Morning. A group of general-cargo terminals wants to take drivers off the quay, and we'd build the vehicle for them, about 40 a year. It's a driverless, battery-electric flat carrier that runs equally well both ways. A crane puts the load on and takes it off, so it doesn't have to lift anything. It carries 70 t: one 45 ft or one 40 ft ISO 668 container, two 20 ft ones, or a coil cradle. Boxes can be unequal, say 40 t at one end and 30 t at the other. The cradles stand on four feet, each 200 mm square, 3.72 m apart lengthwise and 2.22 m across. Crane drivers land a box up to 80 mm off sideways, and the vehicle has to bring it to the middle by itself.

The quay takes 30 t an axle, standing. Keep it under 17 m long and 3.8 m wide over everything, sensors included, with the load no higher than 1.8 m off the ground. It has to turn on a 9 m radius at its centreline, do 18 km/h laden on the level in closed lanes, and climb short 3% ramps. Where people may walk it should manage 12 km/h and still stop for them; ISO 3691-4 applies. I want 30 km between charges, half of it laden, on the terminals' GB/T 20234.3 plugs.

It lives outdoors in rain and salt air, so the electrical bays need IP54. If one dies with a load on, a terminal tractor must be able to pull it away. The terminals' own fitters look after it, so batteries and wheel ends must come out with a forklift and ordinary tools. Aim for a build cost of about €400,000. We have no money for big press tools at this volume.

## Design

**Ninety-four tonnes on the quay**

I allow 24 t for the empty vehicle, so it weighs 94 t laden. Three axles would carry 94 / 3 = 31.3 t each, over the quay's 30 t. Four carry 23.5 t, or 11.75 t a tyre with single tyres. A 40 t box and a 30 t box move the load's centre 0.44 m, which raises the heavier end to about 13 t a tyre. A 14.00R24 port tyre bears 13.6 t at 20 km/h and 16.2 t at 10 km/h. That sets the laden speed at 20 km/h, with a slowdown to 10 for turns.

**Where a 45 ft box leaves room**

A 45 ft box takes 13,716 mm of the length. If batteries and motors stood in a 3.83 m cabinet at one end, the vehicle would grow from 15.25 m to about 19 m, past the limit of 17. So the cabinet hangs under the frame between the two axle pairs, where 4.44 m are free between the tyres. Pump, compressor and coolers go into racks under the two ends.

A full-width platform has to clear the tyres: 1340 mm high plus 60 mm of spring travel. With a frame 370 mm deep and 15 mm strips it puts the load at 1785 mm, only 15 mm under the limit. A narrow spine 1040 mm wide sits between the wheels instead, from 1220 to 1590 mm, and the load stands at 1605 mm.

**A shallow spine under two kinds of load**

Containers rest on strips over the spine's webs, in their load transfer zones. Cradles rest on pads on the inner outriggers, whose places follow from the cradle's feet. Both stand on one plane, clear of the hatches.

The cradle is the harder case. Half its weight on each side of the middle, 1.84 m inside the axle pairs' centres, bends the spine with 343 kN × 1.84 m = 631 kNm. The section beside a hatch opening has a modulus of about 3.75 million mm³, so the stress is about 170 MPa in S355. Plates in line with the outriggers' floors carry their force through the spine.

Yellow guides stand 2500 mm apart for boxes 2438 mm wide. Their lead-in leans out at 30° over 130 mm. Below its rounded top edge it adds 65 mm to the 31 mm of play, so a box may land 96 mm off. End guides 13,980 mm apart hold a 45 ft box. Eight drop-in stops serve the other loads; the outer ones leave 12,410 mm for a 40 ft box or two 20 ft ones, and the inner ones come out for these. Their slots weaken the deck, so a 40 mm doubler lies under each inner slot.

**Springs that share the load**

A hydraulic cylinder at each wheel would level the deck, but nothing here has to lift, and it adds seals, hoses and cost. Each axle pair hangs on two leaf packs that rock on trunnions and share the load between the axles. A pack carries 210 kN laden: 105 kN × 810 mm over ten leaves of 120 × 30 mm gives about 470 MPa. Three parallel torque rods of 500 mm guide each axle and take the braking, so that it doesn't shift load within the pair.

**Turning on nine metres**

With 30° of lock on one axle pair only, the radius is 7.4 / tan 30° = 12.8 m. Steering both pairs opposite ways brings it to 4.51 / tan 30° = 7.8 m for the outer axles, about 8 m in practice. Steering them alike gives a crab move.

Each axle has one through-rod cylinder, 125/80 mm at 160 bar: 7245 mm² × 16 MPa = 116 kN. On an arm of 300 mm that is 35 kNm straight ahead, and an estimated 26 at full lock. A laden axle at rest should need about 21 with its brakes off.

**Two motors, eight wheels**

Rolling at 2% takes 18 kN on the level, and a 3% ramp makes it 46. A motor in every driven wheel means four motors, with their cables, on the unsprung side. Two motors in the cabinet do the work through cardan shafts and bought steer-drive axle gears. Each gives 600 Nm, 1000 at peak, through 2 × 3 × 4.2 = 25.2:1. At a rolling radius of 0.67 m and 95% efficiency the pair pulls 43 kN continuously and 71 at peak. The ramp needs the peak rating, so it has to be short.

Thirty kilometres, half of them laden, take about 96 kWh at the wheels and, at 85% efficiency, 113 from the battery. One string of four 35 kWh packs gives 112 usable at 80%, before steering and cooling. So there are two strings, eight packs.

**Stopping for people**

Eight drum brakes of 15 kNm give 120 / 0.67 = 179 kN, or 1.9 m/s² laden. From 15 km/h, with 0.3 s to react, the vehicle stops in 5.8 m. The safety lidars at the four low corners have fields to 7 m, which covers the stop and 0.5 m more. Another lidar stands out from one corner of each end, to look along both faces. Its hood sets the width of 3.35 m.

**What forty a year allows**

Frame, cabinet and fenders are laser-cut and bent plate, welded: S355 where it is highly stressed, S235 elsewhere. That needs no tooling of its own, and the cost aim decides it. Wheel hubs number 320 a year, enough for a sand-casting pattern, so one ductile iron casting holds bearings, drum and wheel. Knuckles are cast steel, because arm, ears and spindle seat meet in one piece. Spindles are forged 42CrMo4, quenched and tempered before machining. Motors, inverters, axle gears, brakes, wheels, leaf packs, battery packs, cylinders and sensors are bought.

**Wiring, building and reaching things**

Cables leave the sealed bays through membrane plates into the open tunnel between them, rise through its roof, and run along the spine through 190 mm ducts in the cross members. Hoses hang in free bows to the axles and again to the knuckles.

The frame is welded together with its racks and painted first. The racks' units and the fenders follow, then the cabinet with its motors and inverters is lifted in from below and hung on six rubber mounts, and packs and electronics go in from the sides. Trunnions, leaf packs and complete axles come next, then cardan shafts and wheels, and last the ends, steps and hatches. For service, a forklift draws each 230 kg pack out sideways. Drums come off with the hubs. Nine screwed hatches open the spine.

**Against the brief**

- 70 t payload: met in the spine's main section for a resting load, at 170 MPa against 345, missed at the stop slots. With a 70 t cradle their corners reach an estimated 340 MPa against a yield of 345, so a hard landing goes past it locally. This is the first place to measure. The inner stops must move to the outriggers, beside the cradle's feet, so that the deck stays whole between the hatches; their seats there have to be worked out. The fatigue life of the spine's welds isn't shown either; it depends on the number of cradles a year, which I have to ask the terminals.
- Containers: met, between the guides and stops above. Cradle feet: met, on pads of 480 × 240 mm at 3.72 × 2.22 m; a foot pushed against a guide, 40 mm off, keeps 180 of its 200 mm on the pad. Landing 80 mm off: met, 96 mm.
- 30 t an axle: met, about 26 t with unequal boxes.
- Length, width, load height: met, at 15.25 m, 3.35 m and 1.605 m.
- Both ways: met, since both ends have the same axles, lidars, cameras, radar and lamps.
- 9 m radius: met, about 8 m; steering torque at rest to be tested.
- 18 km/h laden: met in straight lanes, 20 km/h, which takes about 100 kW of the motors' 240. Unequal boxes and full braking together pass the tyre's 13.6 t for a moment, with about 14.5 t. That stays open: the tyre maker must allow it, or the tyres must bear more.
- 3% ramp: met for short ramps, at peak torque.
- 12 km/h among people: met by calculation on a straight way, with 15 km/h on the level; down a 3% ramp, a stop from 12 km/h takes about 4.5 m. Missed in laden turns, which are taken at 10 km/h. Is that enough for the terminals? Faster turns would need tyres that bear more. The stop, and conformity to ISO 3691-4, are to be tested.
- 30 km: met on the energy estimate, to be tested.
- Charging plug: met, by two inlets.
- IP54: to be tested on the lip seals and vents. Salt air: the steelwork is painted, but outdoor fasteners such as the wheel nuts and the torque rods' bolts are only blackened and need a zinc-flake coating; to be tested.
- Towing: missed for a vehicle that dies in a turn or must be pulled round one, otherwise to be tested. Each end has two eyes, for 60 kN on the pair, and an air coupling that frees the spring brakes. The load-holding valves keep the wheels at the angle where they stopped, so a vehicle that dies in a turn can only be pulled along that curve, and one that dies on a straight only straight on. The steering manifold needs a hand pump and hand valves, to set the wheels before the pull and again at each bend. They turn only with the brakes freed, on all axles at once, so the tractor must be hitched first and hold the vehicle. The end mounts come to an estimated 333 MPa against 355, so a proof pull is needed. Their plate must also be thicker, with the bolts placed anew to clear its bends.
- Service with a forklift: met for the packs; hubs to be tried by the fitters. Missed for the knuckles: drawing a kingpin takes about 400 kN, more than ordinary tools give. The pins need seats that let go more easily, or the terminals a hydraulic puller; would they take one?
- €400,000: not costed; that needs quotes for the bought parts and hours for the welding before release. Plate without tooling, two motors, steel springs and bought axle gears serve it.

There are no shock absorbers, just the friction of the leaf packs, and there is no anti-roll bar. Whether that will do is undecided: bounce and roll have to be worked out for the highest load, at 20 km/h and in turns, and dampers or a bar fitted if they come out too large.

**Slotted deck, thin mounts, locked wheels**

The model that follows still has the inner slots, the 10 mm end mounts and no hand pump. All three hold up its release: the first bears on every 70 t cradle, the second on every tow, and the third on every tow out of a turn or round one.

design.py (build123d, millimetres) builds the pieces and their assembly, and ends with product, the parts list, where each made piece names the folder of its shop programs. Its other words: bodies: what moves as one, the first standing still; joins: how the copies of a body hold; joints: a tree, each at 0 in the pose drawn; stops: copies that meet at the end of a range; loops: pins that close a linkage; couples: gears, screws, belts and cables; followers: pushed along until they touch; rolls: how it runs on the floor; cables: drawn only; order: each copy with the way it comes from, and how far; show: about six seconds of the product at work; along: threaded on before the wire is fixed; bends: pressed aside as the other moves; carries: the load of its use; yearly: how many are made in a year; spec: the ratings, loads, sizes and flows of such a product; drives: what moves each axis; tools: tool points with their payload; tolerances: datums, sizes and fits that matter, by piece. Part 1 of 6:

FILE: design.py
import math
from collections import defaultdict
from contextlib import contextmanager

from build123d import *


# ---------------------------------------------------------------- main sizes
HALF_WIDTH = 1450
DECK_Z = 1590
BOGIE_X = 3700  # middle of each axle pair
AXLE_PITCH = 1620
WHEEL_Z = 670
PAYLOAD_KG = 70000

# spine
SPINE_X, SPINE_Y, SPINE_Z = 7200, 520, 1220  # half length, half width, underside
DECK_T, END_PLATE_T = 20, 20
WEB_Y, WEB_T = 480, 12  # outer face
FLANGE_W, FLANGE_T = 250, 25
WEB_Z = SPINE_Z + FLANGE_T
WEB_H = DECK_Z - DECK_T - WEB_Z
CROSS_T = 12
DUCT_Y, DUCT_Z, DUCT_D = 330, 1410, 190  # ways for cables and hoses through the cross members
HATCHES = {"Middle hatch": (1220, [0]), "Short hatch": (790, [-1205, 1205]), "Long hatch": (1410, [-4525, -2845, 2845, 4525]), "End hatch": (1080, [-6420, 6420])}  # length, middles
HATCH_W, HATCH_T, HATCH_R = 820, 8, 80
HATCH_SCREW_IN, HATCH_SCREW_Y = 90, 360
OPENING_W, OPENING_LAP = 540, 30
STOP_X, STOP_Y = (710, 6260), 460
STOP_L, STOP_W, STOP_H = 110, 80, 140
STOP_SHANK, STOP_PLAY = (40, 220), 2  # each drops into a socket; the inner ones come out for a 40 ft container, and all for a 45 ft one
STOP_SLOT, STOP_SLOT_Y = (STOP_L + 2 * STOP_PLAY, STOP_SHANK[0] + 2 * STOP_PLAY), WEB_Y - WEB_T - STOP_PLAY - STOP_SHANK[0] / 2
STOP_SHANK_R = 12  # its edges; the slots' corners are larger by the play
STOP_SLOT_R = STOP_SHANK_R + STOP_PLAY
DOUBLER, DOUBLER_END = (800, 180, 40), (160, 30)  # under the inner stops' slots: length, width, thickness; run and tip of its tapered ends
STOP_SOCKET, STOP_SOCKET_Z = (200, 66, 20), 1385
STOPS = [(s * x, STOP_Y) for x in STOP_X for s in (-1, 1)]

# outriggers and guides; the guides stand 2500 apart for ISO 668 containers, 2438 wide
OUTRIGGER_OFF = 1840  # from the middle of the axle pair
OUTRIGGER_W, OUTRIGGER_Z, FLARE_R = 500, 1268, 150
CHANNEL_W, CHANNEL_T, CHANNEL_R = 480, 10, 25
POST_T = 20
POST_Y = HALF_WIDTH - POST_T
GUIDE_Y, GUIDE_KNEE, GUIDE_TOP, GUIDE_LEAD = 1250, 1800, 1930, 30
GUIDE_T, GUIDE_R, RIB_T = 10, 25, 20
END_GUIDE_X, END_GUIDE_KNEE, END_GUIDE_TOP, END_GUIDE_LEAD = 6990, 1700, 1845, 45
END_GUIDE_Y, END_GUIDE_W = 430, 170
OUTRIGGERS_X = [s * BOGIE_X + o * OUTRIGGER_OFF for s in (-1, 1) for o in (-1, 1)]
CROSS_X = [x + s * (CHANNEL_W - CROSS_T) / 2 for x in OUTRIGGERS_X for s in (-1, 1)] + [s * x for s in (-1, 1) for x in (STOP_X[0] + DOUBLER[0] / 2 + 50, BOGIE_X)]
LOAD_SWITCH_X = [s * x for s in (-1, 1) for x in (BOGIE_X - OUTRIGGER_OFF, BOGIE_X + OUTRIGGER_OFF)]
TIE_Z, TIE_DRAIN_D = OUTRIGGER_Z + (CHANNEL_T - CROSS_T) / 2, 20  # in line with the channels' floors

# Every load stands on one plane, clear of the hatches and the load switches: on strips over the webs, which lie in the load transfer zones of ISO 668, and on pads on the outriggers
WEAR_T, WEAR_W = 15, 60
LOAD_Z = DECK_Z + WEAR_T
WEAR_STRIPS = {"Long wear strip": (5380, [-3485, 3485]), "Short wear strip": (620, [-6650, -320, 320, 6650])}  # length, middles
BEARING_PAD, BEARING_PAD_Y = (CHANNEL_W, 240), 1110

# suspension: each axle pair hangs on two leaf packs that rock on trunnions, and three equal, level torque rods guide each axle, so that braking shifts no load
# between the two; in an axle's own frame -x points to the trunnions
SPRING_Y, SPRING_W = 620, 120
LEAF_T, LEAVES, LEAF_STEP, SPRING_SEAT, SPRING_END, CENTRE_BOLT_D = 30, 10, 70, 170, 900, 24  # 210 kN and 475 MPa a pack when laden; the inner packs lift at 0.35 g
PIVOT_Z, PIVOT_D, PIVOT_PRESS, PIVOT_HEAD, PIN_PLAY = 950, 120, 0.08, (136, 40), 0.1
CHEEK_T, CHEEK_GAP, PIN_END_PLAY = 25, 100, 0.8
CHEEK_OUT = CHEEK_GAP / 2 + CHEEK_T
ROD_L, ROD_Y, ROD_EYE_R, ROD_SLEEVE_D, ROD_HOLE = 500, 435, 48, 52, 25
ROD_SHIM = 2  # chosen to fill the welded gap within 0.1; the bolt's 250 kN then grip the sleeve's ends, on bare blasted faces, with 130 kN
LOW_ROD, HIGH_ROD = (-170, 230), (-60, 710)  # x and z of their eyes on the axle; full braking asks 65 kN of each lower rod and 84 kN of the upper one
TOWER_WEB, TOWER_WEB_X, TOWER_WEB_T = 310, (-90, 50), 20
BOGIE_BEAM, BOGIE_WALL = 160, 10
ANCHOR_WINDOW = BOGIE_BEAM + 3  # a hollow section to EN 10219 may be 1.3 over its size, and bulge
ROCKER_HUB_D, ROCKER_PLATE_Y, ROCKER_PLATE_T, SEAT_PLATE = 160, 38, 20, (300, 200, 25)
BUSH_WALL, BUSH_L, TRUNNION_BUSH_L, COLLAR_T, END_WASHER_T = 2.5, 40, 100, 5, 10
ROCKER_HUB_L = 2 * (SPRING_Y - ROD_Y - CHEEK_OUT - COLLAR_T)
SLIPPER_L, SLIPPER_H, SLIPPER_R, SLIPPER_GAP = 160, 30, 400, 125
KEEPER_D, KEEPER_WALL, KEEPER_UP = 26.9, 2.6, 400
SADDLE_H, SADDLE_T, SPRING_PAD_T = 45, 25, 10
U_BOLT_D, U_BOLT_R, U_BOLT_X, U_BOLT_THREAD = 24, 36, 115, 60
U_BOLT_Y = (SPRING_W + U_BOLT_D) / 2 + 2
FIXTURE_D, CHEEK_FIXTURE = 8, [(-45, 190), (45, 190)]  # holes by which a piece is held for boring; they vent the bogie beam
BUMP_H, BUMP_PLATE, BOUNCE, ROCK = 110, (130, 140, 20), 60, 4.5
BUMP_SEAT = SPINE_Z - BUMP_H - BOUNCE - WHEEL_Z

# axle beam
KINGPIN_Y, KINGPIN_D, KINGPIN_SEAT_D = 950, 80, 79
BEAM_W, BEAM_IN, BEAM_PLATE_W, BEAM_PLATE_T, BEAM_SIDE_T = 200, 186, 220, 50, 25  # BEAM_IN: half the inner height
BEAM_TOP, BEAM_END = BEAM_IN + BEAM_PLATE_T, 860
EAR_R, EAR_FACED = 90, 870
EAR_STOCK, FACED = 2, 1  # what is milled off the welded beam, at the ears and at the seats of the differential
FORK_H = BEAM_IN + EAR_STOCK  # half the height between the ears
CAP_D, CAP_T, CAP_BOLT_R, CAP_BOLTS = 150, 8, 60, 3
DIFF_OPENING, DIFF_SEAT = (300, 270), 420
DIFF_FACE = BEAM_W / 2 - FACED
DIFF_BOLTS, DIFF_DOWELS = [(y, z) for y in (-180, 180) for z in (-115, 0, 115)], [(-180, 58), (180, 58)]
SHAFT_D, SHAFT_SEAL_D, SHAFT_BUSH_D, SHAFT_WAY_D = 60, 80, 70, 67
AXLE_END_T, AXLE_END_Y, AXLE_END_PLAY = 60, BEAM_END - 10, 0.05
BEAM_FIXTURE = [(x, s * BEAM_END) for x in (-55, 55) for s in (-1, 1)]  # outside the oil bath
LEVEL_PLUGS = [(-300, 0), (300, 0)]  # the oil is filled up to them
BEAM_DRAIN_Y, BEAM_DRAIN_R = 740, 25  # notches at the foot of an end axle's walls, which the welds leave open
PINION_UP, PINION_FLANGE_X = 30, 400
HUB_RATIO, DIFF_RATIO, REDUCER_RATIO = 4.2, 3, 2

# steering
KNUCKLE_H, KNUCKLE_GAP, KNUCKLE_R, KNUCKLE_W = 180, 66, 80, 145  # half height, half gap, ear radius, half width
KNUCKLE_BACK, KNUCKLE_FACE, PILOT_D = 65, 120, 126
DRAFT, PAD_DRAFT = 1.5, 1.25
# The arms of the end axles point to the middle of the vehicle and lean in; those of the driven axles point away from it and lean out: the inner wheel always turns more.
ARM_EYES = {False: (-290, -78), True: (-300, 55)}  # by whether the axle is driven
ARM_ROOTS = {False: (-185, 18, 42), True: (-190, 64, 44)}  # one blocked wheel puts the cylinder's whole force on one arm
ARM_R, ARM_BOSS_R, ARM_T, ARM_WEB_T, ARM_ROOT_T, ARM_BORE = 62, 48, 50, 44, 110, 44
ARM_HEEL, ARM_HEEL_SWELL = [(-125, 55, 30), (-135, 76, 22)], 10  # where the arm starts in the body; its root is wider by the swell
ARM_FILLET, ARM_EDGE_R = 25, 15
GAP_DEEP, GAP_END, GAP_R = 300, 80, 20  # the room between the ears; GAP_END: where it is shut on the arm's side
RAM_X, RAM_EYE_Y, RAM_TRAVEL = -235, 470, 155
RAM_BORE, RAM_ROD, RAM_L = 125, 80, 500  # ISO 3320 bore and rod; the slanted links also bend the rod
RAM_FOOT_Y, RAM_FOOT_W = 236, 44
RAM_BOLTS, RAM_DOWELS = [(s * RAM_FOOT_Y, z) for s in (-1, 1) for z in (-95, 95)], [(s * RAM_FOOT_Y, 0) for s in (-1, 1)]
BEAM_DOWEL_L, RAM_DOWEL_PLAY, RAM_SLOT_L = 40, 0.05, 18  # one foot has a round hole for its dowel and the other a slot, which takes up 1 either way in their distance
LINK_PIN_D, LINK_T, LINK_R, LINK_PLAY, LINK_PRESS = 40, 19, 42, 0.25, 0.05
LINK_GRIP = ARM_T + 2 * (LINK_PLAY + LINK_T)
STOP_SCREW_Y = 740

# wheel end; lengths run outward from the kingpin
SPINDLE_FLANGE_D, SPINDLE_FLANGE_T, SPINDLE_BOLT_R, SPINDLE_BOLTS = 274, 25, 113, 8
SPINDLE_BORE, SEAL_LAND_D, SPINDLE_END = 65, 170, 432
SPLINES, SPLINE_D, SPLINE_R, SPLINE_OD = 12, 12, 57, 118  # half-round grooves that hold the ring gear against 9 kNm
DOWELS, DOWEL_D, DOWEL_L = 4, 16, 60  # their holes are reamed through spindle and knuckle, bolted together, which then stay a numbered pair
BRAKE_DOWEL_HOLE = 16.5  # the dowels centre the brake within 0.25 and back up its eight bolts, which grip with 23 kNm against its 15
SHOULDER_R, FLANGE_R, SEAL_SEAT = 2.5, 5, 12
SPINDLE_BACK = KNUCKLE_FACE - 15
CONE_PLAY, CUP_PRESS = 0.03, 0.08  # the cones slide on g6 seats, the cups are pressed
INNER_SIZE, OUTER_SIZE = (140, 210, 56, 44), (120, 180, 48, 38)  # ISO 355 bearings 33028 and 33024: bore, outside, width, width of the cup
INNER_BEARING, OUTER_BEARING = 198, 370  # backs of the cones
RING_HUB_END, SPACER_OD = 407, 148
THREAD_START = RING_HUB_END - 2
LOCK_THREAD, LOCK_NUT_T, TAB_WASHER_T = 100, 18, 1.75  # DIN 981 KM20 and DIN 5406 MB20
KEYWAY_D, KEYWAY_R = 16, 51
BRAKE_PLATE, BRAKE_PLATE_T, DRUM_D, DRUM_PILOT_D = KNUCKLE_FACE + SPINDLE_FLANGE_T, 15, 420, 300
BARREL_D, BARREL_START, BARREL_END = 256, 178, 362
HUB_FACE, DISC_FACE, HUB_FLANGE_D = 323, 355, 560  # the drum's and the wheel's side of the flange
STUD_R, STUDS, STUD_D, STUD_L, WHEEL_NUT_H = 250, 10, 24, 100, 27
WEB_RING_T, DISC_T = 15, 16  # drum's flange, wheel disc
HUB_D, HUB_PILOT_PLAY, HUB_PILOT_END, HUB_END, HUB_CAP_T, HUB_CAP_R = 440, 0.2, 378, 500, 14, 28
COVER_PILOT_D, COVER_PILOT_PLAY, COVER_FACE, COVER_BORE = 426, 0.06, 384, 386
COVER_D = 435  # as cast; the wheel passes over it onto the hub's pilot with 2.5 a side
COVER_SCREW_R, COVER_SCREWS_N, COVER_SEAT, COVER_SINK_D, COVER_THREAD = 203, 12, 474, 18, 26
TYRE_MID, TYRE_W, RIM_D, RIM_W, LUGS = 285, 380, 610, 254, 30  # tyre 14.00 R 24 on a rim 10.00-24
# Laden, a tyre carries 11.9 t, 13.0 under boxes of 40 and 30 t, and 13.4 in full braking; it bears 13.6 at the laden speed of 20 km/h.
# The controller slows to 10 km/h for a turn, which it keeps to 0.1 g: the outer tyres then carry 14.1 t, 15.9 with those boxes off centre, and bear 16.2.

# traction drive, lengths from the middle of the vehicle
SHAFT_Z = WHEEL_Z + PINION_UP
GEAR_CENTRES = 150
MOTOR_PLATE_X, MOTOR_PLATE_T, OUTPUT_FLANGE_X = 1660, 20, 1730
REDUCER_L, MOTOR_L, MOTOR_D = 170, 500, 420
REDUCER_BOLTS = [(y, z) for y in (-270, 270) for z in (-100, 300)]  # from the output shaft
MOTOR_BOLT_R, MOTOR_BOLTS, MOTOR_PILOT = 230, 4, (350, 5)
CARDAN_FLANGE_D, CARDAN_BOLT_R, YOKE_L = 185, 78, 70
CARDAN_L = BOGIE_X - AXLE_PITCH / 2 - PINION_FLANGE_X - OUTPUT_FLANGE_X - 2 * YOKE_L
MOTOR_NM, MOTOR_PEAK_NM, TOP_SPEED_KMH = 600, 1000, 25  # the speed is that of the empty vehicle

# fenders, flaps and guards
FENDER_SHIM = 4  # takes up the scatter of the welded frame
FENDER_X = OUTRIGGER_OFF - CHANNEL_W / 2 - FENDER_SHIM
FENDER_Z, FENDER_LIP, FENDER_T, SKIRT_T = 1500, 1565, 3, 4
FENDER_BOLT_Y, FENDER_BOLT_Z = (650, 1300), 1540
ARCH_HALF, ARCH_RUN, SKIRT_MID_Z, SKIRT_END_Z = 520, 122, 1354, 1290
MARKER_Z, MARKER_LEAD_X, END_MARKER = 1440, 450, (7245, 1100)
FLAP_Y, FLAP_T, FOOT_T, FOOT_W = 750, 4, 8, 260
FLAP_X = OUTRIGGER_OFF - CHANNEL_W / 2 + 10
FLAP_BOLT_Y = (850, 1100, 1350)
FLAP_TOP, FLAP_KNEE, FLAP_LOW, FLAP_RUN, GUARD_RUN = OUTRIGGER_Z - FOOT_T, 1035, 380, 170, 140

# cabinet, as seen on its +y side; the other side is the same, turned end for end
CAB_X, CAB_LOW, CAB_TOP = 1915, 470, 1125
CAB_WALL_T, TUNNEL_T, FLOOR_T, ROOF_T, DOOR_T, GASKET_T = 6, 12, 5, 4, 3, 3
GASKET_BITE = 0.2  # lip seals, 4.5 high when free and drawn as the shut door bends them: 50 N a door, and 2 Nm at the latch
DOOR_RIB, PANEL_RIB, DOOR_RIB_X, SPACER_D = (550, 4, 30), (1080, 4, 50), 115, 24  # length, thickness, depth
CAB_IN = CAB_X - CAB_WALL_T
BATTERY_BAY = 1230  # inner width
BATTERY_X = [-CAB_IN + BATTERY_BAY / 2 + k * (BATTERY_BAY + CAB_WALL_T) for k in (0, 1)]
SERVICE_BAY = 2 * (CAB_IN - BATTERY_BAY - CAB_WALL_T)
SERVICE_X = CAB_IN - SERVICE_BAY / 2
TUNNEL_Y = SPINE_Y + 10  # the lugs pass the spine with room for the scatter of both weldments
BAY_Y = TUNNEL_Y + TUNNEL_T
FRONT_Y = HALF_WIDTH - DOOR_T - GASKET_T  # outer face of the door frame
FRONT_IN = FRONT_Y - CAB_WALL_T
WALL_LOW, WALL_TOP = CAB_LOW + FLOOR_T, CAB_TOP - ROOF_T
DOOR_Z, DOOR_H, DOOR_GAP, DOOR_W = 798, 640, 4, 651
BATTERY_OPENING, SERVICE_OPENING, OPENING_H, MULLION_W, GASKET_W = 1110, 612, 590, 50, 12
HINGE_OFF, HINGE_Y, HINGE_Z, HINGE_D = DOOR_W + 12, HALF_WIDTH + 5, 255, 18
HINGE_L, HINGE_SEAT, HINGE_SCREW_Z = 40, 2, (-10, -30)
DOOR_SWING, HINGE_DOG = 100, (120, 10)  # the stop between post and flag: its angle and height
LATCH_OFF, LATCH_Z = 85, 845
PULL_X, PULL_Z, PULL_SIZE = 300, 918, (100, 44)
PANEL_SCREWS = (1170, 530)
PANEL_PIN, PANEL_PIN_Z, PANEL_EYE_D = (10, 16), 190, 19  # a panel hangs behind the heads of two pins while its bolts are out
PANEL_LIFT = (PANEL_EYE_D - PANEL_PIN[0]) / 2 - 0.2
HANDLE_AT, HANDLE, HANDLE_D = (118, 788), (80, 30), 8  # from the doors' seam, and height; span and reach
DRAINS = [(-1465, 1380), (BATTERY_X[1], 1260), (SERVICE_X, 1260)]  # one in each bay
VENT, VENT_WALL, VENT_D, VENT_SCREWS = (250, 250, 40), 3, 100, (220, 220)
VENT_COLLAR, VENT_SLOT = 22, (170, 12)
ROOF_VENT_AT = (535, 1240)  # from the middle of the service bay
WALL_VENT_AT = (950, 620)  # x, z of the air's way in, from the tunnel; 40 cm2 are free in each vent, where EN 62485-2 asks 24 for the buffer batteries
UPSTAND = 12  # of the tunnel's walls above the roofs, which are seal-welded to them from end to end
HANGER_X, HANGER_W, PAD_H = (-1520, 0, 1520), 150, 100
HANGER_Z = WEB_Z + PAD_H / 2
HANGER_HOLE, HANGER_BUSH_L, HANGER_SHIM = 80, 60, 4  # rubber mounts of 3 kN/mm: the laden spine's bow of 5 mm adds 10 kN to the 7.8 kN of each
HANGER_FLANGE_T, HANGER_SCREWS = 10, [(-58, 0), (58, 0)]
SHELF_Z, SHELF_FRONT, SHELF_BACK, SHELF_T, SHELF_LIP = (550, 845), 1230, 660, 5, 50
TAB_T, TAB_DROP, TAB_BOLT_DROP = 6, 42, 30  # every unit on a shelf is held by two bolts through tabs on its lip
PACK, PACK_FOOT, PACK_BOLT_X, PACK_BOLT_Y, PACK_BOLT_L = (1060, 630, 240), (40, 55, 10), 505, 32, 25
PACK_Z = (515, 810)  # the runners' tops; they leave 45 and 43 over the packs for lifting them out
RUNNER_W, RUNNER_T, RUNNER_R, RUNNER_STOP = BATTERY_BAY - 2 * PACK_BOLT_X, 10, 12, (60, 75)  # the stop behind a pack: width, height
PACK_PEG, PACK_PEG_Z, PACK_PEG_SLOT = (20, 14, 16), 48, (26, 20.5)  # two steel pegs hold a pack's back down: diameter, plain and tapered length; height; their slots in the stops
SLOT_X, SLOT_W, SLOT_BOLT_X, SOCKET_UP = (-470, -175, 175, 470), 280, 100, 70
INLET_X, INLET_UP, INLET_PITCH, INLET_D, INLET_BORE = SLOT_X[3], 100, 136, 90, (66, 30)
INLET_WINDOW, INLET_SEAL = (246, 110), (252, 116)  # in the plain door of the +y side, and the opening of the seal behind it
INLET_GAP = 8  # that seal is 12 high when free, and takes up the scatter of the welded shelf
PORT_Z, PORT_PITCH, PORT_D = (50, 120, 190), 50, 21  # sealed ways from the bays into the tunnel; heights above a shelf
PACK_TRANSIT_X, SERVICE_TRANSIT_X, SERVICE_PORTS, TRANSIT_H = 575, 205, 6, 200  # from the middle of the bay
ROOF_WAY_X, ROOF_WAY_SIZE = 340, (560, 150)
BELLY, BELLY_T, BELLY_BOLTS = (1500, 1180), 6, [(x, y) for x in (-720, 0, 720) for y in (-565, 565)]
TAPPED_BLOCK = (60, 36, 12)  # on the floor, for the belly plate's bolts
INVERTER_X, INVERTER_BOLTS, INVERTER_H, INVERTER_PORT_Y = 380, (360, 420), 170, (-120, -40, 40, 120)
BOARD, BOARD_T, BOARD_HOLES, BOARD_UP = (160, 110), 1.6, (150, 100), 12
BOARD_TERMINAL_X, BOARD_LEADS, TERMINAL_Z = (-52, 20), (10, 14), 21  # supply and coil plugs
TRAY_DEEP, TRAY_T, BOARD_BACK = 260, 4, 130
CASE, CASE_WALL, LID_T, LID_SCREWS, CASE_SCREWS = (200, 200, 55), 4, 4, (184, 184), (224, 150)

# ends
END_BACK, END_FRONT, END_CHAMFER, END_LOW, END_TOP, END_T = 7185, 7400, 90, 510, 1620, 4
END_BOTTOM_T = 6
IO_BOX_Z, IO_BOX, IO_BOLT_Y = 1110, (300, 200, 70), 120
LEAD_HOLES, LEAD_HOLE_D = [(s * 1290, 680) for s in (-1, 1)] + [(-1300, 1500)], 30
MOUNT_Y, MOUNT_W, MOUNT_T = 300, 200, 10
MOUNT_BOLTS = [(y, z) for y in (-60, 60) for z in (1270, 1320, 1370, 1510)]  # close to the flanges, so drilled after bending; the three lower rows take the pull of a tow
BUMPER_X, BUMPER_SIZE, BUMPER_WALL, BUMPER_Y = 7190, 160, 6, 1400
BEACON = (7315, 460)
LOW_LIDAR, LIDAR_PLATE_T = (7435, HALF_WIDTH), 8  # in line with the sides, so that each looks along one
PEG_HOLE, PEG_L, PEGS = 6, 4, [(-32, 0), (32, 0)]  # two pegs set the heading of each sensor within 0.2 degrees
DOME_SCREW_R, DOME_FOOT_T = 43, 8
LAMP_AT, STOP_BUTTON_AT, RADAR_AT, CAMERA_AT, EDGE_Z = (950, 1400), (1220, 1400), (0, 900), (0, 1450), 590  # y, z on the end face
SIDE_STOP_Z = 1250  # a stop button looks sideways from each corner, out of the path of travel and 2 m from the nearest tyre
EDGE, EDGE_END, EDGE_STUD_Y = (2700, 100, 200), (750, 25), (-1000, 0, 1000)  # the soft bumper: length, height, depth; run and depth of its tapered ends
GRILLE_Y, GRILLE_Z, GRILLE_SLOT, GRILLE_PITCH, GRILLE_SLOTS = 950, 930, (560, 24), 56, 8
TOW_Y, TOW_T = MOUNT_Y + (MOUNT_W - MOUNT_T) / 2, 20  # under the mounts' flanges; 60 kN on the pair, where the laden vehicle rolls with 19
COUPLING_AT = (150, 760)  # a tractor's air frees the brakes through it
SIDE_CAMERA_Z = 1482
MAST_LOW, MAST_SHELF, MAST_TOP, MAST_OUT, MAST_W, MAST_T = 1160, 1385, 1605, 250, 110, 5
MAST_BOLTS = [(y, z) for y in (-30, 30) for z in (1190, 1330)]

# steps and racks
TUBE, TUBE_WALL, TUBE_BEND_R = 60, 3, 180
STEP_X, STEP_WIDE, STEP_NARROW = 6030, 580, 410
STEP_TOP, STEP_MID, STEP_LOW_Z = (790, 1300), (1030, 860), 460
STEP_FOOT, STEP_FOOT_Z, STEP_BOLT_X, STEP_BOLT_Z = (150, 115, 15), 1250, 52, 1346
RAIL_Y = HALF_WIDTH - TUBE / 2
RAIL_LONG, RAIL_SHORT = (5700, 7060), (5600, 6530)
STEP_POST_Y, TOP_RUNG_Y = (1180, RAIL_Y - TUBE), 640
BOTTLE_D, BOTTLE_Z, BOTTLE_OFF, BOTTLE_Y = 110, 560, 100, 1320
RACK_X, RACK_Y, RACK_Z, RACK_T, RACK_LIP = (6540, 7100), (-900, 1430), 490, 6, 60
RACK_TUBE, RACK_POST_X, RACK_POST_Y, RACK_BAR_Z = 50, (6620, 7060), 485, (870, 1170)
RACK_UNITS = {"middle": ((6850, 0), (300, 700)), "side": ((6980, 950), (120, 640)), "small": ((6850, -720), (240, 160))}  # middle and bolt pitch
GRAB_X, GRAB_Y, GRAB_TOP, GRAB_D, GRAB_R = 6580, 1400, 1540, 33.7, 100
RAIL_FOOT, RAIL_FOOT_AT = (100, 260, 10), (6605, 1435)
SOUNDER_X, SOUNDER_Z = (6490, -6745), 1410
STEP_LAMP_X, STEP_LAMP_Z = (6190, -6190), 1505
HAND_HOLE, HAND_HOLE_AT = (110, 50), (-6540, 1425)
TANK_D, TANK_L, TANK_X, TANK_BOLTS = 280, 600, 460, (400, 600)  # TANK_X: from its axle

CLEAR = {3: 3.4, 4: 4.5, 6: 6.6, 8: 9, 10: 11, 12: 13.5, 16: 17.5, 20: 22, 24: 26}  # clearance holes, ISO 273
SINK = {8: 18}  # countersinks for ISO 10642
WELD_NUT = {10: (17, 8), 16: (24, 13)}  # DIN 929: across flats, height
PITCH = {3: 0.5, 4: 0.7, 6: 1, 8: 1.25, 10: 1.5, 12: 1.75, 16: 2, 20: 2.5, 24: 3}
HEXAGON = {8: (13, 5.3, 6.8), 10: (16, 6.4, 8.4), 12: (18, 7.5, 10.8), 16: (24, 10, 14.8), 20: (30, 12.5, 18), 24: (36, 15, 21.5)}  # across flats, head, nut
CIRCLIP = {40: (37.5, 1.75)}  # DIN 471: groove, thickness
BUTTON_HOLE = 22.3  # IEC 60947-5-1
EDGE_BREAK = 0.3  # every cut, sawn or machined edge is broken so by hand, before coating; it is drawn on the outlines and windows of the outer plates
PIN_HEAD_T, PIN_TAIL, GREASE_WAY_D, NIPPLE_L = 8, 10, 5, 6
BASE = (Align.CENTER, Align.CENTER, Align.MIN)
HUNG = (Align.CENTER, Align.CENTER, Align.MAX)
FRONT = Plane(origin=(0, 0, 0), x_dir=(1, 0, 0), z_dir=(0, -1, 0))  # sketches in x and z, extruded toward -y


# ---------------------------------------------------------------- sketch helpers
def closed(corners):
    """The face inside a ring of corners, each a point or the three points of an arc."""
    edges = []
    for this, following in zip(corners, corners[1:] + corners[:1]):
        if len(this) == 3:
            edges.append(Edge.make_three_point_arc(*this))
        if (following[0] - this[-1]).length > 1e-6:
            edges.append(Edge.make_line(this[-1], following[0]))
    face = Face(Wire(edges))
    return face if face.normal_at().Z > 0 else -face


def outline(points):
    """A polygon through (x, y) or (x, y, corner radius)."""
    corners = []
    for k, point in enumerate(points):
        here = Vector(*point[:2])
        if len(point) == 2:
            corners.append([here])
            continue
        a, b = ((Vector(*points[i % len(points)][:2]) - here).normalized() for i in (k - 1, k + 1))
        half = math.radians(a.get_angle(b)) / 2
        leg = point[2] / math.tan(half)
        corners.append([here + a * leg, here + (a + b).normalized() * (point[2] / math.sin(half) - point[2]), here + b * leg])
    return closed(corners)


def belt(circles):
    """The outline that runs anticlockwise round (x, y, radius); a negative radius is a hollow corner."""
    sides = []
    for (x0, y0, r0), (x1, y1, r1) in zip(circles, circles[1:] + circles[:1]):
        sides.append(math.atan2(y1 - y0, x1 - x0) - math.acos((r0 - r1) / math.hypot(x1 - x0, y1 - y0)))
    corners = []
    for k, (x, y, r) in enumerate(circles):
        turn = (sides[k] - sides[k - 1]) % math.tau - math.tau * (r < 0)
        corners.append([Vector(x + r * math.cos(a), y + r * math.sin(a)) for a in (sides[k - 1] + turn * f for f in ((0, 0.5, 1) if r else (0,)))])
    return closed(corners)


def left_face(points, t, r):
    """The corners of a bent sheet's second face, which lies t to the left of the line through points."""
    ways = [(Vector(*b) - Vector(*a)).normalized() for a, b in zip(points, points[1:])]
    out = []
    for k, point in enumerate(points):
        a, b = ways[max(k - 1, 0)], ways[min(k, len(ways) - 1)]
        spot = Vector(*point) + Vector(-a.Y - b.Y, a.X + b.X) * (t / (1 + a.dot(b)))
        out.append((spot.X, spot.Y) + ((r if a.cross(b).Z > 0 else r + t,) if 0 < k < len(ways) else ()))
    return out


def bent(points, t, r):
    """The section of a sheet of thickness t, bent along points with the inside radius r."""
    second = left_face(points, t, r)
    first = [tuple(p) + ((2 * r + t - q[2],) if len(q) == 3 else ()) for p, q in zip(points, second)]
    return outline(first + second[::-1])


def turned(points):
    """The half section (radius, z) of a round piece, ready to revolve about z."""
    return Plane.XZ * outline(points)


def drilled_hole(d, deep, thread=0, thread_deep=0):
    """A blind hole below z = 0, with the drill's point, and a thread at its mouth."""
    mouth = [(d / 2, -thread_deep), (thread / 2, -thread_deep), (thread / 2, 0)] if thread else [(d / 2, 0)]
    return Solid.revolve(turned([(0, 0), (0, -deep - 0.3 * d), (d / 2, -deep), *mouth]), 360, Axis.Z)


def lead_in(d, size=1):
    """The chamfer at the mouth of a bore that lies below z = 0."""
    return Solid.revolve(turned([(0, 0), (0, -size), (d / 2, -size), (d / 2 + size, 0)]), 360, Axis.Z)


def deburred(blank, t, edge_break):
    """A plate of thickness t, with the cut edges of its outline and windows broken on both faces; with no break, the plate as cut."""
    if not edge_break:
        return blank
    with BuildPart() as plate:
        add(blank)
        normals = defaultdict(list)
        for face in plate.faces():
            for edge in face.edges():
                if not edge.is_closed and abs(edge.length - t) > 0.01:
                    normals[edge].append(face.normal_at(edge @ 0.5))
        chamfer([edge for edge, sides in normals.items() if abs(sides[0].dot(sides[-1])) < 0.5], edge_break)
    return plate.part


def ring(radius, count, start=0.0):
    return [(radius * math.cos(a), radius * math.sin(a)) for a in (math.radians(start + 360 * k / count) for k in range(count))]


def corners(length, width, x=0.0, y=0.0):
    return [(x + a * length / 2, y + b * width / 2) for a in (-1, 1) for b in (-1, 1)]


def hatch_screws(length, x=0.0):
    return corners(length - 2 * HATCH_SCREW_IN, 2 * HATCH_SCREW_Y, x)


def facing(point, way):
    """A place at that point whose z points that way."""
    return Location(Plane(origin=point, x_dir=(0, 1, 0) if abs(way.X) > 0.9 else (1, 0, 0), z_dir=way))


X, Y, Z = Vector(1, 0, 0), Vector(0, 1, 0), Vector(0, 0, 1)


# ---------------------------------------------------------------- frame
def make_deck(edge_break=EDGE_BREAK):
    with BuildPart() as deck:
        with BuildSketch():
            Rectangle(2 * SPINE_X, 2 * SPINE_Y)
            for length, middles in HATCHES.values():
                for x in middles:
                    with Locations((x, 0)):
                        RectangleRounded(length - 2 * OPENING_LAP, OPENING_W, HATCH_R, mode=Mode.SUBTRACT)
                    with Locations(hatch_screws(length, x)):
                        Circle(8 / 2, mode=Mode.SUBTRACT)
            with Locations([(x, 0) for x in LOAD_SWITCH_X]):
                Circle(24 / 2, mode=Mode.SUBTRACT)
            with Locations([(x, s * STOP_SLOT_Y) for x, y in STOPS for s in (-1, 1)]):
                RectangleRounded(*STOP_SLOT, STOP_SLOT_R, mode=Mode.SUBTRACT)
        extrude(amount=DECK_T)
    return deburred(deck.part, DECK_T, edge_break)


def make_deck_doubler():
    """Welded all round under the deck and to the web; it carries the top flange's force past a stop's slot, where the wear strip is broken."""
    (length, width, t), (run, tip) = DOUBLER, DOUBLER_END
    half, slot, web = length / 2, STOP_SLOT[0] / 2, WEB_Y - WEB_T
    side = [(half - run, web - width, 60), (half, web - tip, 20), (half, web), (slot, web), (slot, web - STOP_SLOT[1], STOP_SLOT_R)]
    with BuildPart() as doubler:
        extrude(outline(side + [(-x, *rest) for x, *rest in side[::-1]]), t)
    return doubler.part


def make_web():
    """The +y web, lying flat; its y is the height above the bottom flange."""
    with BuildPart() as web:
        with BuildSketch():
            Rectangle(2 * SPINE_X, WEB_H, align=(Align.CENTER, Align.MIN))
            with Locations([(x + s * STEP_BOLT_X, STEP_BOLT_Z - WEB_Z) for x in (STEP_X, STEP_X + STEP_NARROW, -STEP_X, -STEP_X - STEP_WIDE) for s in (-1, 1)]):
                Circle(12 / 2, mode=Mode.SUBTRACT)
            with Locations([(x, SOUNDER_Z - WEB_Z) for x in SOUNDER_X] + [(x, STEP_LAMP_Z - WEB_Z) for x in STEP_LAMP_X]):
                Circle(12 / 2, mode=Mode.SUBTRACT)
            with Locations((HAND_HOLE_AT[0], HAND_HOLE_AT[1] - WEB_Z)):
                SlotOverall(*HAND_HOLE, rotation=90, mode=Mode.SUBTRACT)
            with Locations([(s * BOGIE_X + MARKER_LEAD_X, MARKER_Z - WEB_Z) for s in (-1, 1)]):
                Circle(LEAD_HOLE_D / 2, mode=Mode.SUBTRACT)  # lead of the side marker
        extrude(amount=WEB_T)
    return web.part


def axle_places():
    """Axles 1 to 4, each with its own +x away from the other axle of its pair."""
    return [Location((s * BOGIE_X + o * AXLE_PITCH / 2, 0, WHEEL_Z), (0, 0, 0 if o > 0 else 180)) for s in (-1, 1) for o in (-1, 1)]


def make_bottom_flange(edge_break=EDGE_BREAK):
    with BuildPart() as flange:
        with BuildSketch():
            with Locations((0, SPINE_Y - FLANGE_W / 2)):
                Rectangle(2 * SPINE_X, FLANGE_W)
            for axle in axle_places():
                with Locations((axle.position.X, ROD_Y)):
                    Circle(16 / 2, mode=Mode.SUBTRACT)
                with Locations([((axle * Pos(TANK_X, 0)).position.X + s * TANK_BOLTS[0] / 2, TANK_BOLTS[1] / 2) for s in (-1, 1)]):
                    Circle(12 / 2, mode=Mode.SUBTRACT)
        extrude(amount=FLANGE_T)
    return deburred(flange.part, FLANGE_T, edge_break)


def make_cross_member():
    half, snipe = WEB_Y - WEB_T, 20
    with BuildPart() as member:
        with BuildSketch() as shape:
            Rectangle(2 * half, WEB_H, align=(Align.CENTER, Align.MIN))
            chamfer(shape.vertices(), snipe)
            with Locations([(s * DUCT_Y, DUCT_Z - WEB_Z) for s in (-1, 1)]):
                Circle(DUCT_D / 2, mode=Mode.SUBTRACT)
            with Locations((0, DUCT_Z - WEB_Z)):
                SlotOverall(300, 150, mode=Mode.SUBTRACT)
        extrude(amount=CROSS_T)
    return member.part


def make_outrigger_tie():
    """Carries the floors of two outriggers through the spine, as one box girder with the deck and the cross members. 172 kN on each pad give 135 MPa at the ducts."""
    with BuildPart() as tie:
        with BuildSketch() as shape:
            Rectangle(CHANNEL_W - 2 * CROSS_T, 2 * (WEB_Y - WEB_T))
            chamfer(shape.vertices(), CROSS_T)
            Circle(TIE_DRAIN_D / 2, mode=Mode.SUBTRACT)
        extrude(amount=CROSS_T)
    return tie.part


def wear_strip(length):
    with BuildPart() as strip:
        Box(length, WEAR_W, WEAR_T, align=BASE)
    return strip.part


def make_long_wear_strip():
    return wear_strip(WEAR_STRIPS["Long wear strip"][0])


def make_short_wear_strip():
    return wear_strip(WEAR_STRIPS["Short wear strip"][0])


def make_bearing_pad(edge_break=EDGE_BREAK):
    """Reaches over both walls of the outrigger."""
    with BuildPart() as pad:
        with BuildSketch():
            RectangleRounded(*BEARING_PAD, 20)
        extrude(amount=WEAR_T)
    return deburred(pad.part, WEAR_T, edge_break)


def make_end_plate(edge_break=EDGE_BREAK):
    with BuildPart() as plate:
        with BuildSketch():
            with Locations((0, (SPINE_Z + DECK_Z) / 2)):
                Rectangle(2 * SPINE_Y, DECK_Z - SPINE_Z)
            with Locations([(s * MOUNT_Y + y, z) for s in (-1, 1) for y, z in MOUNT_BOLTS]):
                Circle(CLEAR[16] / 2, mode=Mode.SUBTRACT)
            with Locations((0, DUCT_Z)):
                SlotOverall(300, 150, mode=Mode.SUBTRACT)
        extrude(amount=END_PLATE_T)
    return deburred(plate.part, END_PLATE_T, edge_break)


def make_cabinet_pad():
    """Welded to the finished spine through the gauge that also holds the cabinet's lugs for welding."""
    with BuildPart() as pad:
        Box(PAD_H, PAD_H, SPINE_Y - WEB_Y, align=BASE)
        Hole(24 / 2)
    return pad.part


def make_outrigger_channel():
    half, top = CHANNEL_W / 2, DECK_Z - DECK_T
    with BuildPart() as channel:
        extrude(FRONT.offset(-POST_Y) * bent([(-half, top), (-half, OUTRIGGER_Z), (half, OUTRIGGER_Z), (half, top)], CHANNEL_T, CHANNEL_R), POST_Y - WEB_Y)
        with Locations([facing((0, y, FENDER_BOLT_Z), X) for y in FENDER_BOLT_Y]):
            Hole(10 / 2)
        with Locations([(0, y, OUTRIGGER_Z) for y in FLAP_BOLT_Y]):
            Hole(10 / 2)
    return channel.part


def make_outrigger_top(edge_break=EDGE_BREAK):
    half, toe = OUTRIGGER_W / 2, 12
    side = [(half + FLARE_R, SPINE_Y), (half + FLARE_R, SPINE_Y + toe), (half, SPINE_Y + toe, FLARE_R), (half, POST_Y)]
    with BuildPart() as top:
        extrude(outline(side + [(-x, *rest) for x, *rest in side[::-1]]), DECK_T)
    return deburred(top.part, DECK_T, edge_break)


def make_guide_post(edge_break=EDGE_BREAK):
    with BuildPart() as post:
        Box(OUTRIGGER_W, GUIDE_TOP - GUIDE_T - OUTRIGGER_Z, POST_T, align=(Align.CENTER, Align.MIN, Align.MIN))
    return deburred(post.part, POST_T, edge_break)


def guide_line(foot, knee, top, lead, back):
    """A guide's working face, from its back over the lead-in down to the deck."""
    return [(back, top), (foot + (top - knee) * math.tan(math.radians(lead)), top), (foot, knee), (foot, DECK_Z)]


SIDE_GUIDE = guide_line(GUIDE_Y, GUIDE_KNEE, GUIDE_TOP, GUIDE_LEAD, HALF_WIDTH)
END_GUIDE = guide_line(END_GUIDE_X, END_GUIDE_KNEE, END_GUIDE_TOP, END_GUIDE_LEAD, SPINE_X + END_PLATE_T)


def make_side_guide(edge_break=EDGE_BREAK):
    with BuildPart() as guide:
        extrude(Plane.YZ * bent(SIDE_GUIDE, GUIDE_T, GUIDE_R), OUTRIGGER_W / 2, both=True)
    return deburred(guide.part, GUIDE_T, edge_break)


def make_guide_rib():
    inside = left_face(SIDE_GUIDE, GUIDE_T, GUIDE_R)
    with BuildPart() as rib:
        extrude(outline([(POST_Y, DECK_Z), (POST_Y, inside[0][1]), *inside[1:]]), RIB_T / 2, both=True)
    return rib.part


def make_end_guide(edge_break=EDGE_BREAK):
    with BuildPart() as guide:
        extrude(FRONT * bent(END_GUIDE, GUIDE_T, GUIDE_R), END_GUIDE_W / 2, both=True)
    return deburred(guide.part, GUIDE_T, edge_break)


def make_end_guide_cheek(edge_break=EDGE_BREAK):
    inside = left_face(END_GUIDE, GUIDE_T, GUIDE_R)
    with BuildPart() as cheek:
        extrude(outline([(inside[0][0], DECK_Z), *inside]), RIB_T / 2, both=True)
    return deburred(cheek.part, RIB_T, edge_break)


STOP_FLANKS = {s: STOP_SLOT_Y - STOP_Y + s * STOP_SHANK[0] / 2 for s in (-1, 1)}  # the shank's inner and outer face


def load_stop_blank():
    half, deep, (inner, outer) = STOP_W / 2, STOP_SHANK[1], STOP_FLANKS.values()
    with BuildPart() as stop:
        with BuildSketch() as shape:
            add(outline([(-half, 0), (inner, 0, STOP_PLAY), (inner, -deep), (outer, -deep), (outer, 0, STOP_PLAY), (half, 0), (half, STOP_H), (-half, STOP_H)]))
            low, *_, high = shape.vertices().group_by(Axis.Y)
            chamfer(low + high, 12)
        extrude(amount=STOP_L / 2, both=True)
    return stop.part


def make_load_stop():
    """Seen along the vehicle. Its shoulders stand on the deck; the shank, with rounded edges that run out in the shoulders, goes through it into a socket on the web."""
    with BuildSketch(Plane.XZ) as cove:
        Rectangle(STOP_SLOT_R, STOP_SHANK_R, align=(Align.MIN, Align.MAX))
        with Locations((STOP_SLOT_R, -STOP_SHANK_R)):
            Circle(STOP_SHANK_R, mode=Mode.SUBTRACT)
    with BuildPart() as rounding:
        revolve(cove.sketch, Axis.Z, 90)
        extrude(cove.sketch, STOP_SHANK[1], dir=-Y)
        mirror(about=Plane.YZ)
    with BuildPart() as stop:
        add(deburred(load_stop_blank(), STOP_L, EDGE_BREAK))
        with Locations([Location((x + s * STOP_PLAY, -STOP_PLAY, up * STOP_L / 2), (0, 90 - 90 * up, 0)) for s, x in STOP_FLANKS.items() for up in (-1, 1)]):
            add(rounding.part, mode=Mode.SUBTRACT)
    return stop.part


def make_stop_socket():
    half, slot, web = STOP_SOCKET[0] / 2, STOP_SLOT[0] / 2, WEB_Y - WEB_T
    front, floor = web - STOP_SOCKET[1], STOP_SLOT_Y - STOP_SLOT[1] / 2
    with BuildPart() as socket:
        extrude(outline([(-half, web), (-half, front, 15), (half, front, 15), (half, web), (slot, web), (slot, floor, 2), (-slot, floor, 2), (-slot, web)]), STOP_SOCKET[2])
    return socket.part


def hatch(length):
    with BuildPart() as cover:
        with BuildSketch():
            RectangleRounded(length, HATCH_W, HATCH_R)
            with Locations([(s * (length / 2 - 85), 0) for s in (-1, 1)]):
                SlotOverall(130, 50, rotation=90, mode=Mode.SUBTRACT)
        extrude(amount=HATCH_T)
        with Locations([(x, y, HATCH_T) for x, y in hatch_screws(length)]):
            CounterSinkHole(CLEAR[8] / 2, SINK[8] / 2, counter_sink_angle=90)
    return cover.part


def make_middle_hatch(edge_break=EDGE_BREAK):
    return deburred(hatch(HATCHES["Middle hatch"][0]), HATCH_T, edge_break)


def make_short_hatch(edge_break=EDGE_BREAK):
    return deburred(hatch(HATCHES["Short hatch"][0]), HATCH_T, edge_break)


def make_long_hatch(edge_break=EDGE_BREAK):
    return deburred(hatch(HATCHES["Long hatch"][0]), HATCH_T, edge_break)


def make_end_hatch(edge_break=EDGE_BREAK):
    return deburred(hatch(HATCHES["End hatch"][0]), HATCH_T, edge_break)


# ---------------------------------------------------------------- suspension
def make_equaliser_cheek():
    """Carries the trunnion and the lower torque rods."""
    rise, half, (x, z) = SPINE_Z - PIVOT_Z, 300, (AXLE_PITCH / 2 + LOW_ROD[0] - ROD_L, WHEEL_Z + LOW_ROD[1] - PIVOT_Z)
    with BuildPart() as cheek:
        extrude(belt([(-x, z, 55), (x, z, 55), (half, rise - 20, 0), (half, rise, 0), (-half, rise, 0), (-half, rise - 20, 0)]), CHEEK_T / 2, both=True)
        Hole(PIVOT_D / 2)
        with Locations((0, 0, CHEEK_T / 2)):
            add(lead_in(PIVOT_D), mode=Mode.SUBTRACT)
        with Locations((-x, z), (x, z)):
            Hole(ROD_HOLE / 2)
        with Locations(CHEEK_FIXTURE):
            Hole(FIXTURE_D / 2)
    return cheek.part


BOGIE_BEAM_L = 2 * (ROD_Y - CHEEK_OUT)


def make_bogie_beam():
    return tube(BOGIE_BEAM, BOGIE_WALL, BOGIE_BEAM_L)


def make_bogie_spacer():
    return tube(BOGIE_BEAM, BOGIE_WALL, CHEEK_GAP)


def make_rod_anchor():
    """Slid over the bogie beam to rest on its top face, welded all round, and slotted over the cross member; it carries the upper torque rods. Its origin is on the spine's underside."""
    x, z, half = AXLE_PITCH / 2 + HIGH_ROD[0] - ROD_L, WHEEL_Z + HIGH_ROD[1] - SPINE_Z, BOGIE_BEAM / 2
    with BuildPart() as anchor:
        with BuildSketch():
            add(belt([(-half, -BOGIE_BEAM, 40), (half, -BOGIE_BEAM, 40), (x, z, 55), (-x, z, 55)]))
            with Locations((0, -ANCHOR_WINDOW / 2)):
                RectangleRounded(ANCHOR_WINDOW, ANCHOR_WINDOW, 2 * BOGIE_WALL, mode=Mode.SUBTRACT)
            with Locations((0, FLANGE_T - 2)):
                Rectangle(CROSS_T + 6, 2 * z, align=(Align.CENTER, Align.MIN), mode=Mode.SUBTRACT)
            with Locations((-x, z), (x, z)):
                Circle(ROD_HOLE / 2, mode=Mode.SUBTRACT)
        extrude(amount=CHEEK_T / 2, both=True)
    return anchor.part

def make_rod_tower():
    half = BEAM_W / 2
    with BuildPart() as tower:
        extrude(belt([(-half, BEAM_TOP, 0), (half, BEAM_TOP, 0), (TOWER_WEB_X[1] + TOWER_WEB_T, BEAM_TOP + TOWER_WEB, 0), (*HIGH_ROD, 55)]), CHEEK_T / 2, both=True)
        with Locations(HIGH_ROD):
            Hole(ROD_HOLE / 2)
    return tower.part


def make_tower_web():
    with BuildPart() as web:
        Box(CHEEK_GAP, TOWER_WEB, TOWER_WEB_T, align=(Align.CENTER, Align.MIN, Align.CENTER))
    return web.part


def make_rod_lug():
    """Takes a lower torque rod, and carries the plate that meets the bump stop."""
    half, top = BUMP_PLATE[0] / 2, BUMP_SEAT - BUMP_PLATE[2]
    with BuildPart() as lug:
        with BuildSketch():
            add(belt([(*LOW_ROD, 46), (BEAM_W / 2, BEAM_TOP, 0), (half + 10, top, 0), (-half - 10, top, 0)]))
            with Locations((0, BEAM_TOP)):
                Rectangle(BEAM_PLATE_W + 2, BEAM_PLATE_T, align=(Align.CENTER, Align.MAX), mode=Mode.SUBTRACT)
            with Locations(LOW_ROD):
                Circle(ROD_HOLE / 2, mode=Mode.SUBTRACT)
        extrude(amount=CHEEK_T / 2, both=True)
    return lug.part


def make_bump_plate():
    with BuildPart() as plate:
        Box(*BUMP_PLATE, align=BASE)
    return plate.part


def make_slipper_block():
    """The end of a leaf pack slides on its crown, which also damps it."""
    with BuildPart() as block:
        with BuildSketch():
            Rectangle(SLIPPER_L, 2 * SLIPPER_H, align=(Align.CENTER, Align.MIN))
            with Locations((0, SLIPPER_H - SLIPPER_R)):
                Circle(SLIPPER_R, mode=Mode.INTERSECT)
        extrude(amount=SLIPPER_GAP / 2, both=True)
    return block.part


def make_slipper_cheek():
    """Two of them hold the axle sideways on the end of a leaf pack."""
    half = BEAM_W / 2
    with BuildPart() as cheek:
        extrude(belt([(-half, BEAM_TOP, 0), (half, BEAM_TOP, 0), (half - 30, KEEPER_UP - 80, 30), (0, KEEPER_UP, 40), (30 - half, KEEPER_UP - 80, 30)]), CHEEK_T / 2, both=True)
        with Locations((0, KEEPER_UP)):
            Hole(CLEAR[20] / 2)
    return cheek.part


def make_torque_rod():
    """From its eye at the origin along -x; the sleeves of its rubber bushes are clamped between two cheeks."""
    with BuildPart() as rod:
        with Locations(facing((0, 0, 0), -X)):
            Cylinder(24, ROD_L, align=BASE)
        with Locations([facing((x, 0, 0), Y) for x in (0, -ROD_L)]):
            Cylinder(ROD_EYE_R, 64)
            Cylinder(ROD_SLEEVE_D / 2, CHEEK_GAP - ROD_SHIM)
        chamfer(rod.edges().group_by(Axis.Y)[0] + rod.edges().group_by(Axis.Y)[-1], 2)
        with Locations([facing((x, 0, 0), Y) for x in (0, -ROD_L)]):
            Hole(24.2 / 2)
    return rod.part


def make_rod_shim():
    return sleeve(ROD_HOLE, ROD_SLEEVE_D + 8, ROD_SHIM)


def make_equaliser_plate():
    r, half = ROCKER_HUB_D / 2, SEAT_PLATE[0] / 2 - 5
    with BuildPart() as plate:
        extrude(belt([(0, 0, r + 22), (half, r - 10, 0), (half, r + 30, 0), (-half, r + 30, 0), (-half, r - 10, 0)]), ROCKER_PLATE_T / 2, both=True)
        Hole(r + 0.2)
        with Locations((0, r)):
            Box(4 * half, r, ROCKER_PLATE_T, align=(Align.CENTER, Align.MIN, Align.CENTER), mode=Mode.SUBTRACT)
            Box(r, r, ROCKER_PLATE_T, mode=Mode.SUBTRACT)
    return plate.part


def make_equaliser_hub():
    with BuildPart() as hub:
        Cylinder(ROCKER_HUB_D / 2, ROCKER_HUB_L)
        Hole(PIVOT_D / 2 + BUSH_WALL)
        chamfer(hub.edges().filter_by(GeomType.CIRCLE), 1)
    return hub.part


def make_spring_seat():
    with BuildPart() as seat:
        with BuildSketch():
            RectangleRounded(*SEAT_PLATE[:2], 15)
            Circle(CENTRE_BOLT_D / 2, mode=Mode.SUBTRACT)
            with Locations(corners(2 * U_BOLT_X, 2 * U_BOLT_Y)):
                Circle((U_BOLT_D + 1) / 2, mode=Mode.SUBTRACT)
        extrude(amount=SEAT_PLATE[2])
    return seat.part


def make_trunnion_bush():
    r = PIVOT_D / 2
    with BuildPart() as bush:
        Cylinder(ROCKER_HUB_D / 2 - 2, COLLAR_T, align=BASE)
        Cylinder(r + BUSH_WALL, TRUNNION_BUSH_L - COLLAR_T, align=HUNG)
        Hole(r)
    return bush.part


def make_trunnion_washer():
    return sleeve(LOCK_THREAD + 1, ROCKER_HUB_D, END_WASHER_T)


def make_keeper_tube():
    """Over the spring's end; the axle hangs on it when the frame is jacked up."""
    with BuildPart() as keeper:
        Cylinder(KEEPER_D / 2, SLIPPER_GAP)
        Hole(KEEPER_D / 2 - KEEPER_WALL)
    return keeper.part


# The trunnion, from under its head; the nut sets the end play, whatever the plates' thickness.
TRUNNION_STACK = 2 * CHEEK_OUT + ROCKER_HUB_L + 2 * COLLAR_T + 0.2
TRUNNION_THREAD, TRUNNION_END = round(TRUNNION_STACK) - 5, round(TRUNNION_STACK) + 38
TRUNNION_KEYWAY = TRUNNION_THREAD + 8


def make_equaliser_pin():
    (head, high), seat, r, tip = PIVOT_HEAD, (PIVOT_D + PIVOT_PRESS) / 2, (PIVOT_D - PIN_PLAY) / 2, LOCK_THREAD / 2
    with BuildPart() as pin:
        revolve(turned([(0, -high), (head / 2 - 2, -high), (head / 2, 2 - high), (head / 2, 0), (seat, 0), (seat, 2 * CHEEK_OUT - 4), (r, 2 * CHEEK_OUT - 1), (r, TRUNNION_THREAD - 2), (r - 2, TRUNNION_THREAD),
                        (tip, TRUNNION_THREAD), (tip, TRUNNION_END - 1.5), (tip - 1.5, TRUNNION_END), (0, TRUNNION_END)]), Axis.Z)
        with Locations((KEYWAY_R, 0, TRUNNION_KEYWAY)):
            Cylinder(KEYWAY_D / 2, 50, align=BASE, mode=Mode.SUBTRACT)
    return pin.part


def circlip_groove(d, grip):
    return -grip - PIN_END_PLAY, -grip - PIN_END_PLAY - 0.15 - CIRCLIP[d][1]


LINK_GREASE_WAY = (GREASE_WAY_D, PIN_HEAD_T + LINK_GRIP / 2 + 3, 6, 10)  # drill, its depth, thread, its depth


def make_link_pin():
    """Its neck is pressed into the upper link, so that it turns only in its bush, which is greased through it; DIN 471 circlip groove."""
    d, groove, (top, low) = LINK_PIN_D, CIRCLIP[LINK_PIN_D][0] / 2, circlip_groove(LINK_PIN_D, LINK_GRIP)
    r, neck, head, end = (d - PIN_PLAY) / 2, (d + LINK_PRESS) / 2, d / 2 + 6, -LINK_GRIP - PIN_TAIL
    with BuildPart() as pin:
        revolve(turned([(0, PIN_HEAD_T), (head - 1, PIN_HEAD_T), (head, PIN_HEAD_T - 1), (head, 0), (neck, 0), (neck, 2 - LINK_T), (r, -LINK_T), (r, top), (groove, top), (groove, low), (r, low), (r, end + 1), (r - 1, end), (0, end)]), Axis.Z)
        with Locations((0, 0, PIN_HEAD_T)):
            add(drilled_hole(*LINK_GREASE_WAY), mode=Mode.SUBTRACT)
        with Locations(facing((0, 0, -LINK_GRIP / 2), X)):
            Cylinder(3 / 2, d, align=BASE, mode=Mode.SUBTRACT)
    return pin.part


def make_grease_nipple():
    with BuildPart() as nipple:
        revolve(turned([(0, -NIPPLE_L), (3, -NIPPLE_L), (3, 3), (2.2, 5), (3.25, 8), (2, 10.5), (0, 10.5)]), Axis.Z)
        with BuildSketch():
            RegularPolygon(4.5, 6, major_radius=False)
        extrude(amount=3)
    return nipple.part


# A leaf pack, about its trunnion
SPRING_LOW = ROCKER_HUB_D / 2 + SEAT_PLATE[2]
SPRING_TOP = SPRING_LOW + LEAVES * LEAF_T
FLEX_AT, FLEX_R = (120, 0, (SPRING_LOW + SPRING_TOP) / 2), 165  # each free end bends about such a point


def leaf_pack():
    bow = AXLE_PITCH / 2 - 110
    fall = (WHEEL_Z + BEAM_TOP + SLIPPER_H - PIVOT_Z - SPRING_LOW) / (bow - SPRING_SEAT)
    with BuildPart() as spring:
        for k in range(LEAVES):
            end = SPRING_END - LEAF_STEP * max(k - 1, 0)
            half = [(x, SPRING_LOW + k * LEAF_T + fall * (min(x, bow) - SPRING_SEAT)) for x in (SPRING_SEAT, bow, end) if x <= end]
            line = [(-x, z) for x, z in half[::-1]] + half
            extrude(FRONT * outline(line + [(x, z + LEAF_T) for x, z in line[::-1]]), SPRING_W / 2 - k % 2, both=True)
    return spring.part


def clamped_zone():
    with BuildPart() as zone:
        with BuildSketch(FRONT):
            with Locations((0, FLEX_AT[2])):
                SlotCenterToCenter(2 * FLEX_AT[0], 2 * FLEX_R)
        extrude(amount=SPRING_W, both=True)
    return zone.part


def make_leaf_spring_tail():
    """One free end of the pack, which slides on an axle."""
    with BuildPart() as tail:
        add(leaf_pack())
        add(clamped_zone(), mode=Mode.SUBTRACT)
        split(bisect_by=Plane.YZ, keep=Keep.TOP)
    return tail.part


def make_leaf_spring():
    with BuildPart() as spring:
        add(leaf_pack())
        add(clamped_zone(), mode=Mode.INTERSECT)
        with Locations((0, 0, SPRING_LOW)):
            Cylinder((CENTRE_BOLT_D - 0.5) / 2, 14, align=HUNG)  # head of the centre bolt, which locates it
        with Locations((0, 0, SPRING_TOP)):
            Cylinder((CENTRE_BOLT_D - 0.5) / 2, SPRING_PAD_T - 1, align=BASE)  # its nut, which locates the pad
    return spring.part


U_BOLT_Z = SPRING_TOP + SPRING_PAD_T + SADDLE_H + U_BOLT_D / 2
U_BOLT_LEG = U_BOLT_Z - ROCKER_HUB_D / 2 + 30


def make_spring_pad():
    with BuildPart() as pad:
        Box(2 * U_BOLT_X + SADDLE_T + 20, SPRING_W, SPRING_PAD_T, align=BASE)
        Hole(CENTRE_BOLT_D / 2)
    return pad.part


def make_spring_saddle():
    """Fills the bends of a U-bolt, so that its legs only pull."""
    half, r = U_BOLT_Y - U_BOLT_D / 2 - 0.2, U_BOLT_R - U_BOLT_D / 2
    with BuildPart() as saddle:
        extrude(outline([(-half, 0), (half, 0), (half, SADDLE_H, r), (-half, SADDLE_H, r)]), SADDLE_T / 2, both=True)
    return saddle.part


def make_u_bolt():
    with BuildPart() as u_bolt:
        with BuildLine(Plane.YZ) as path:
            FilletPolyline((-U_BOLT_Y, -U_BOLT_LEG), (-U_BOLT_Y, 0), (U_BOLT_Y, 0), (U_BOLT_Y, -U_BOLT_LEG), radius=U_BOLT_R)
        with BuildSketch(Plane(origin=(0, -U_BOLT_Y, -U_BOLT_LEG))):
            Circle(U_BOLT_D / 2)
        sweep(path=path.line)
    return u_bolt.part


def make_bump_stop():
    with BuildPart() as stop:
        revolve(turned([(0, 22), (8, 22), (8, 0), (52, 0), (52, -8), (42, -BUMP_H, 15), (0, -BUMP_H)]), Axis.Z)
    return stop.part


# ---------------------------------------------------------------- axle beam and steering
def axle_plate_blank():
    quarter = [(BEAM_PLATE_W / 2, BEAM_END, 100), (EAR_R, KINGPIN_Y - 30, 100), (EAR_R, KINGPIN_Y + EAR_R, EAR_R)]
    side = [(x, -y, r) for x, y, r in quarter[::-1]] + quarter
    with BuildPart() as plate:
        extrude(outline(side + [(-x, -y, r) for x, y, r in side]), BEAM_PLATE_T)
        with Locations([(0, s * KINGPIN_Y) for s in (-1, 1)]):
            Hole(KINGPIN_D / 2 + BUSH_WALL)
            with Locations(ring(CAP_BOLT_R, CAP_BOLTS)):
                Hole(10 / 2)
        with Locations(BEAM_FIXTURE):
            Hole(FIXTURE_D / 2)
    return plate.part
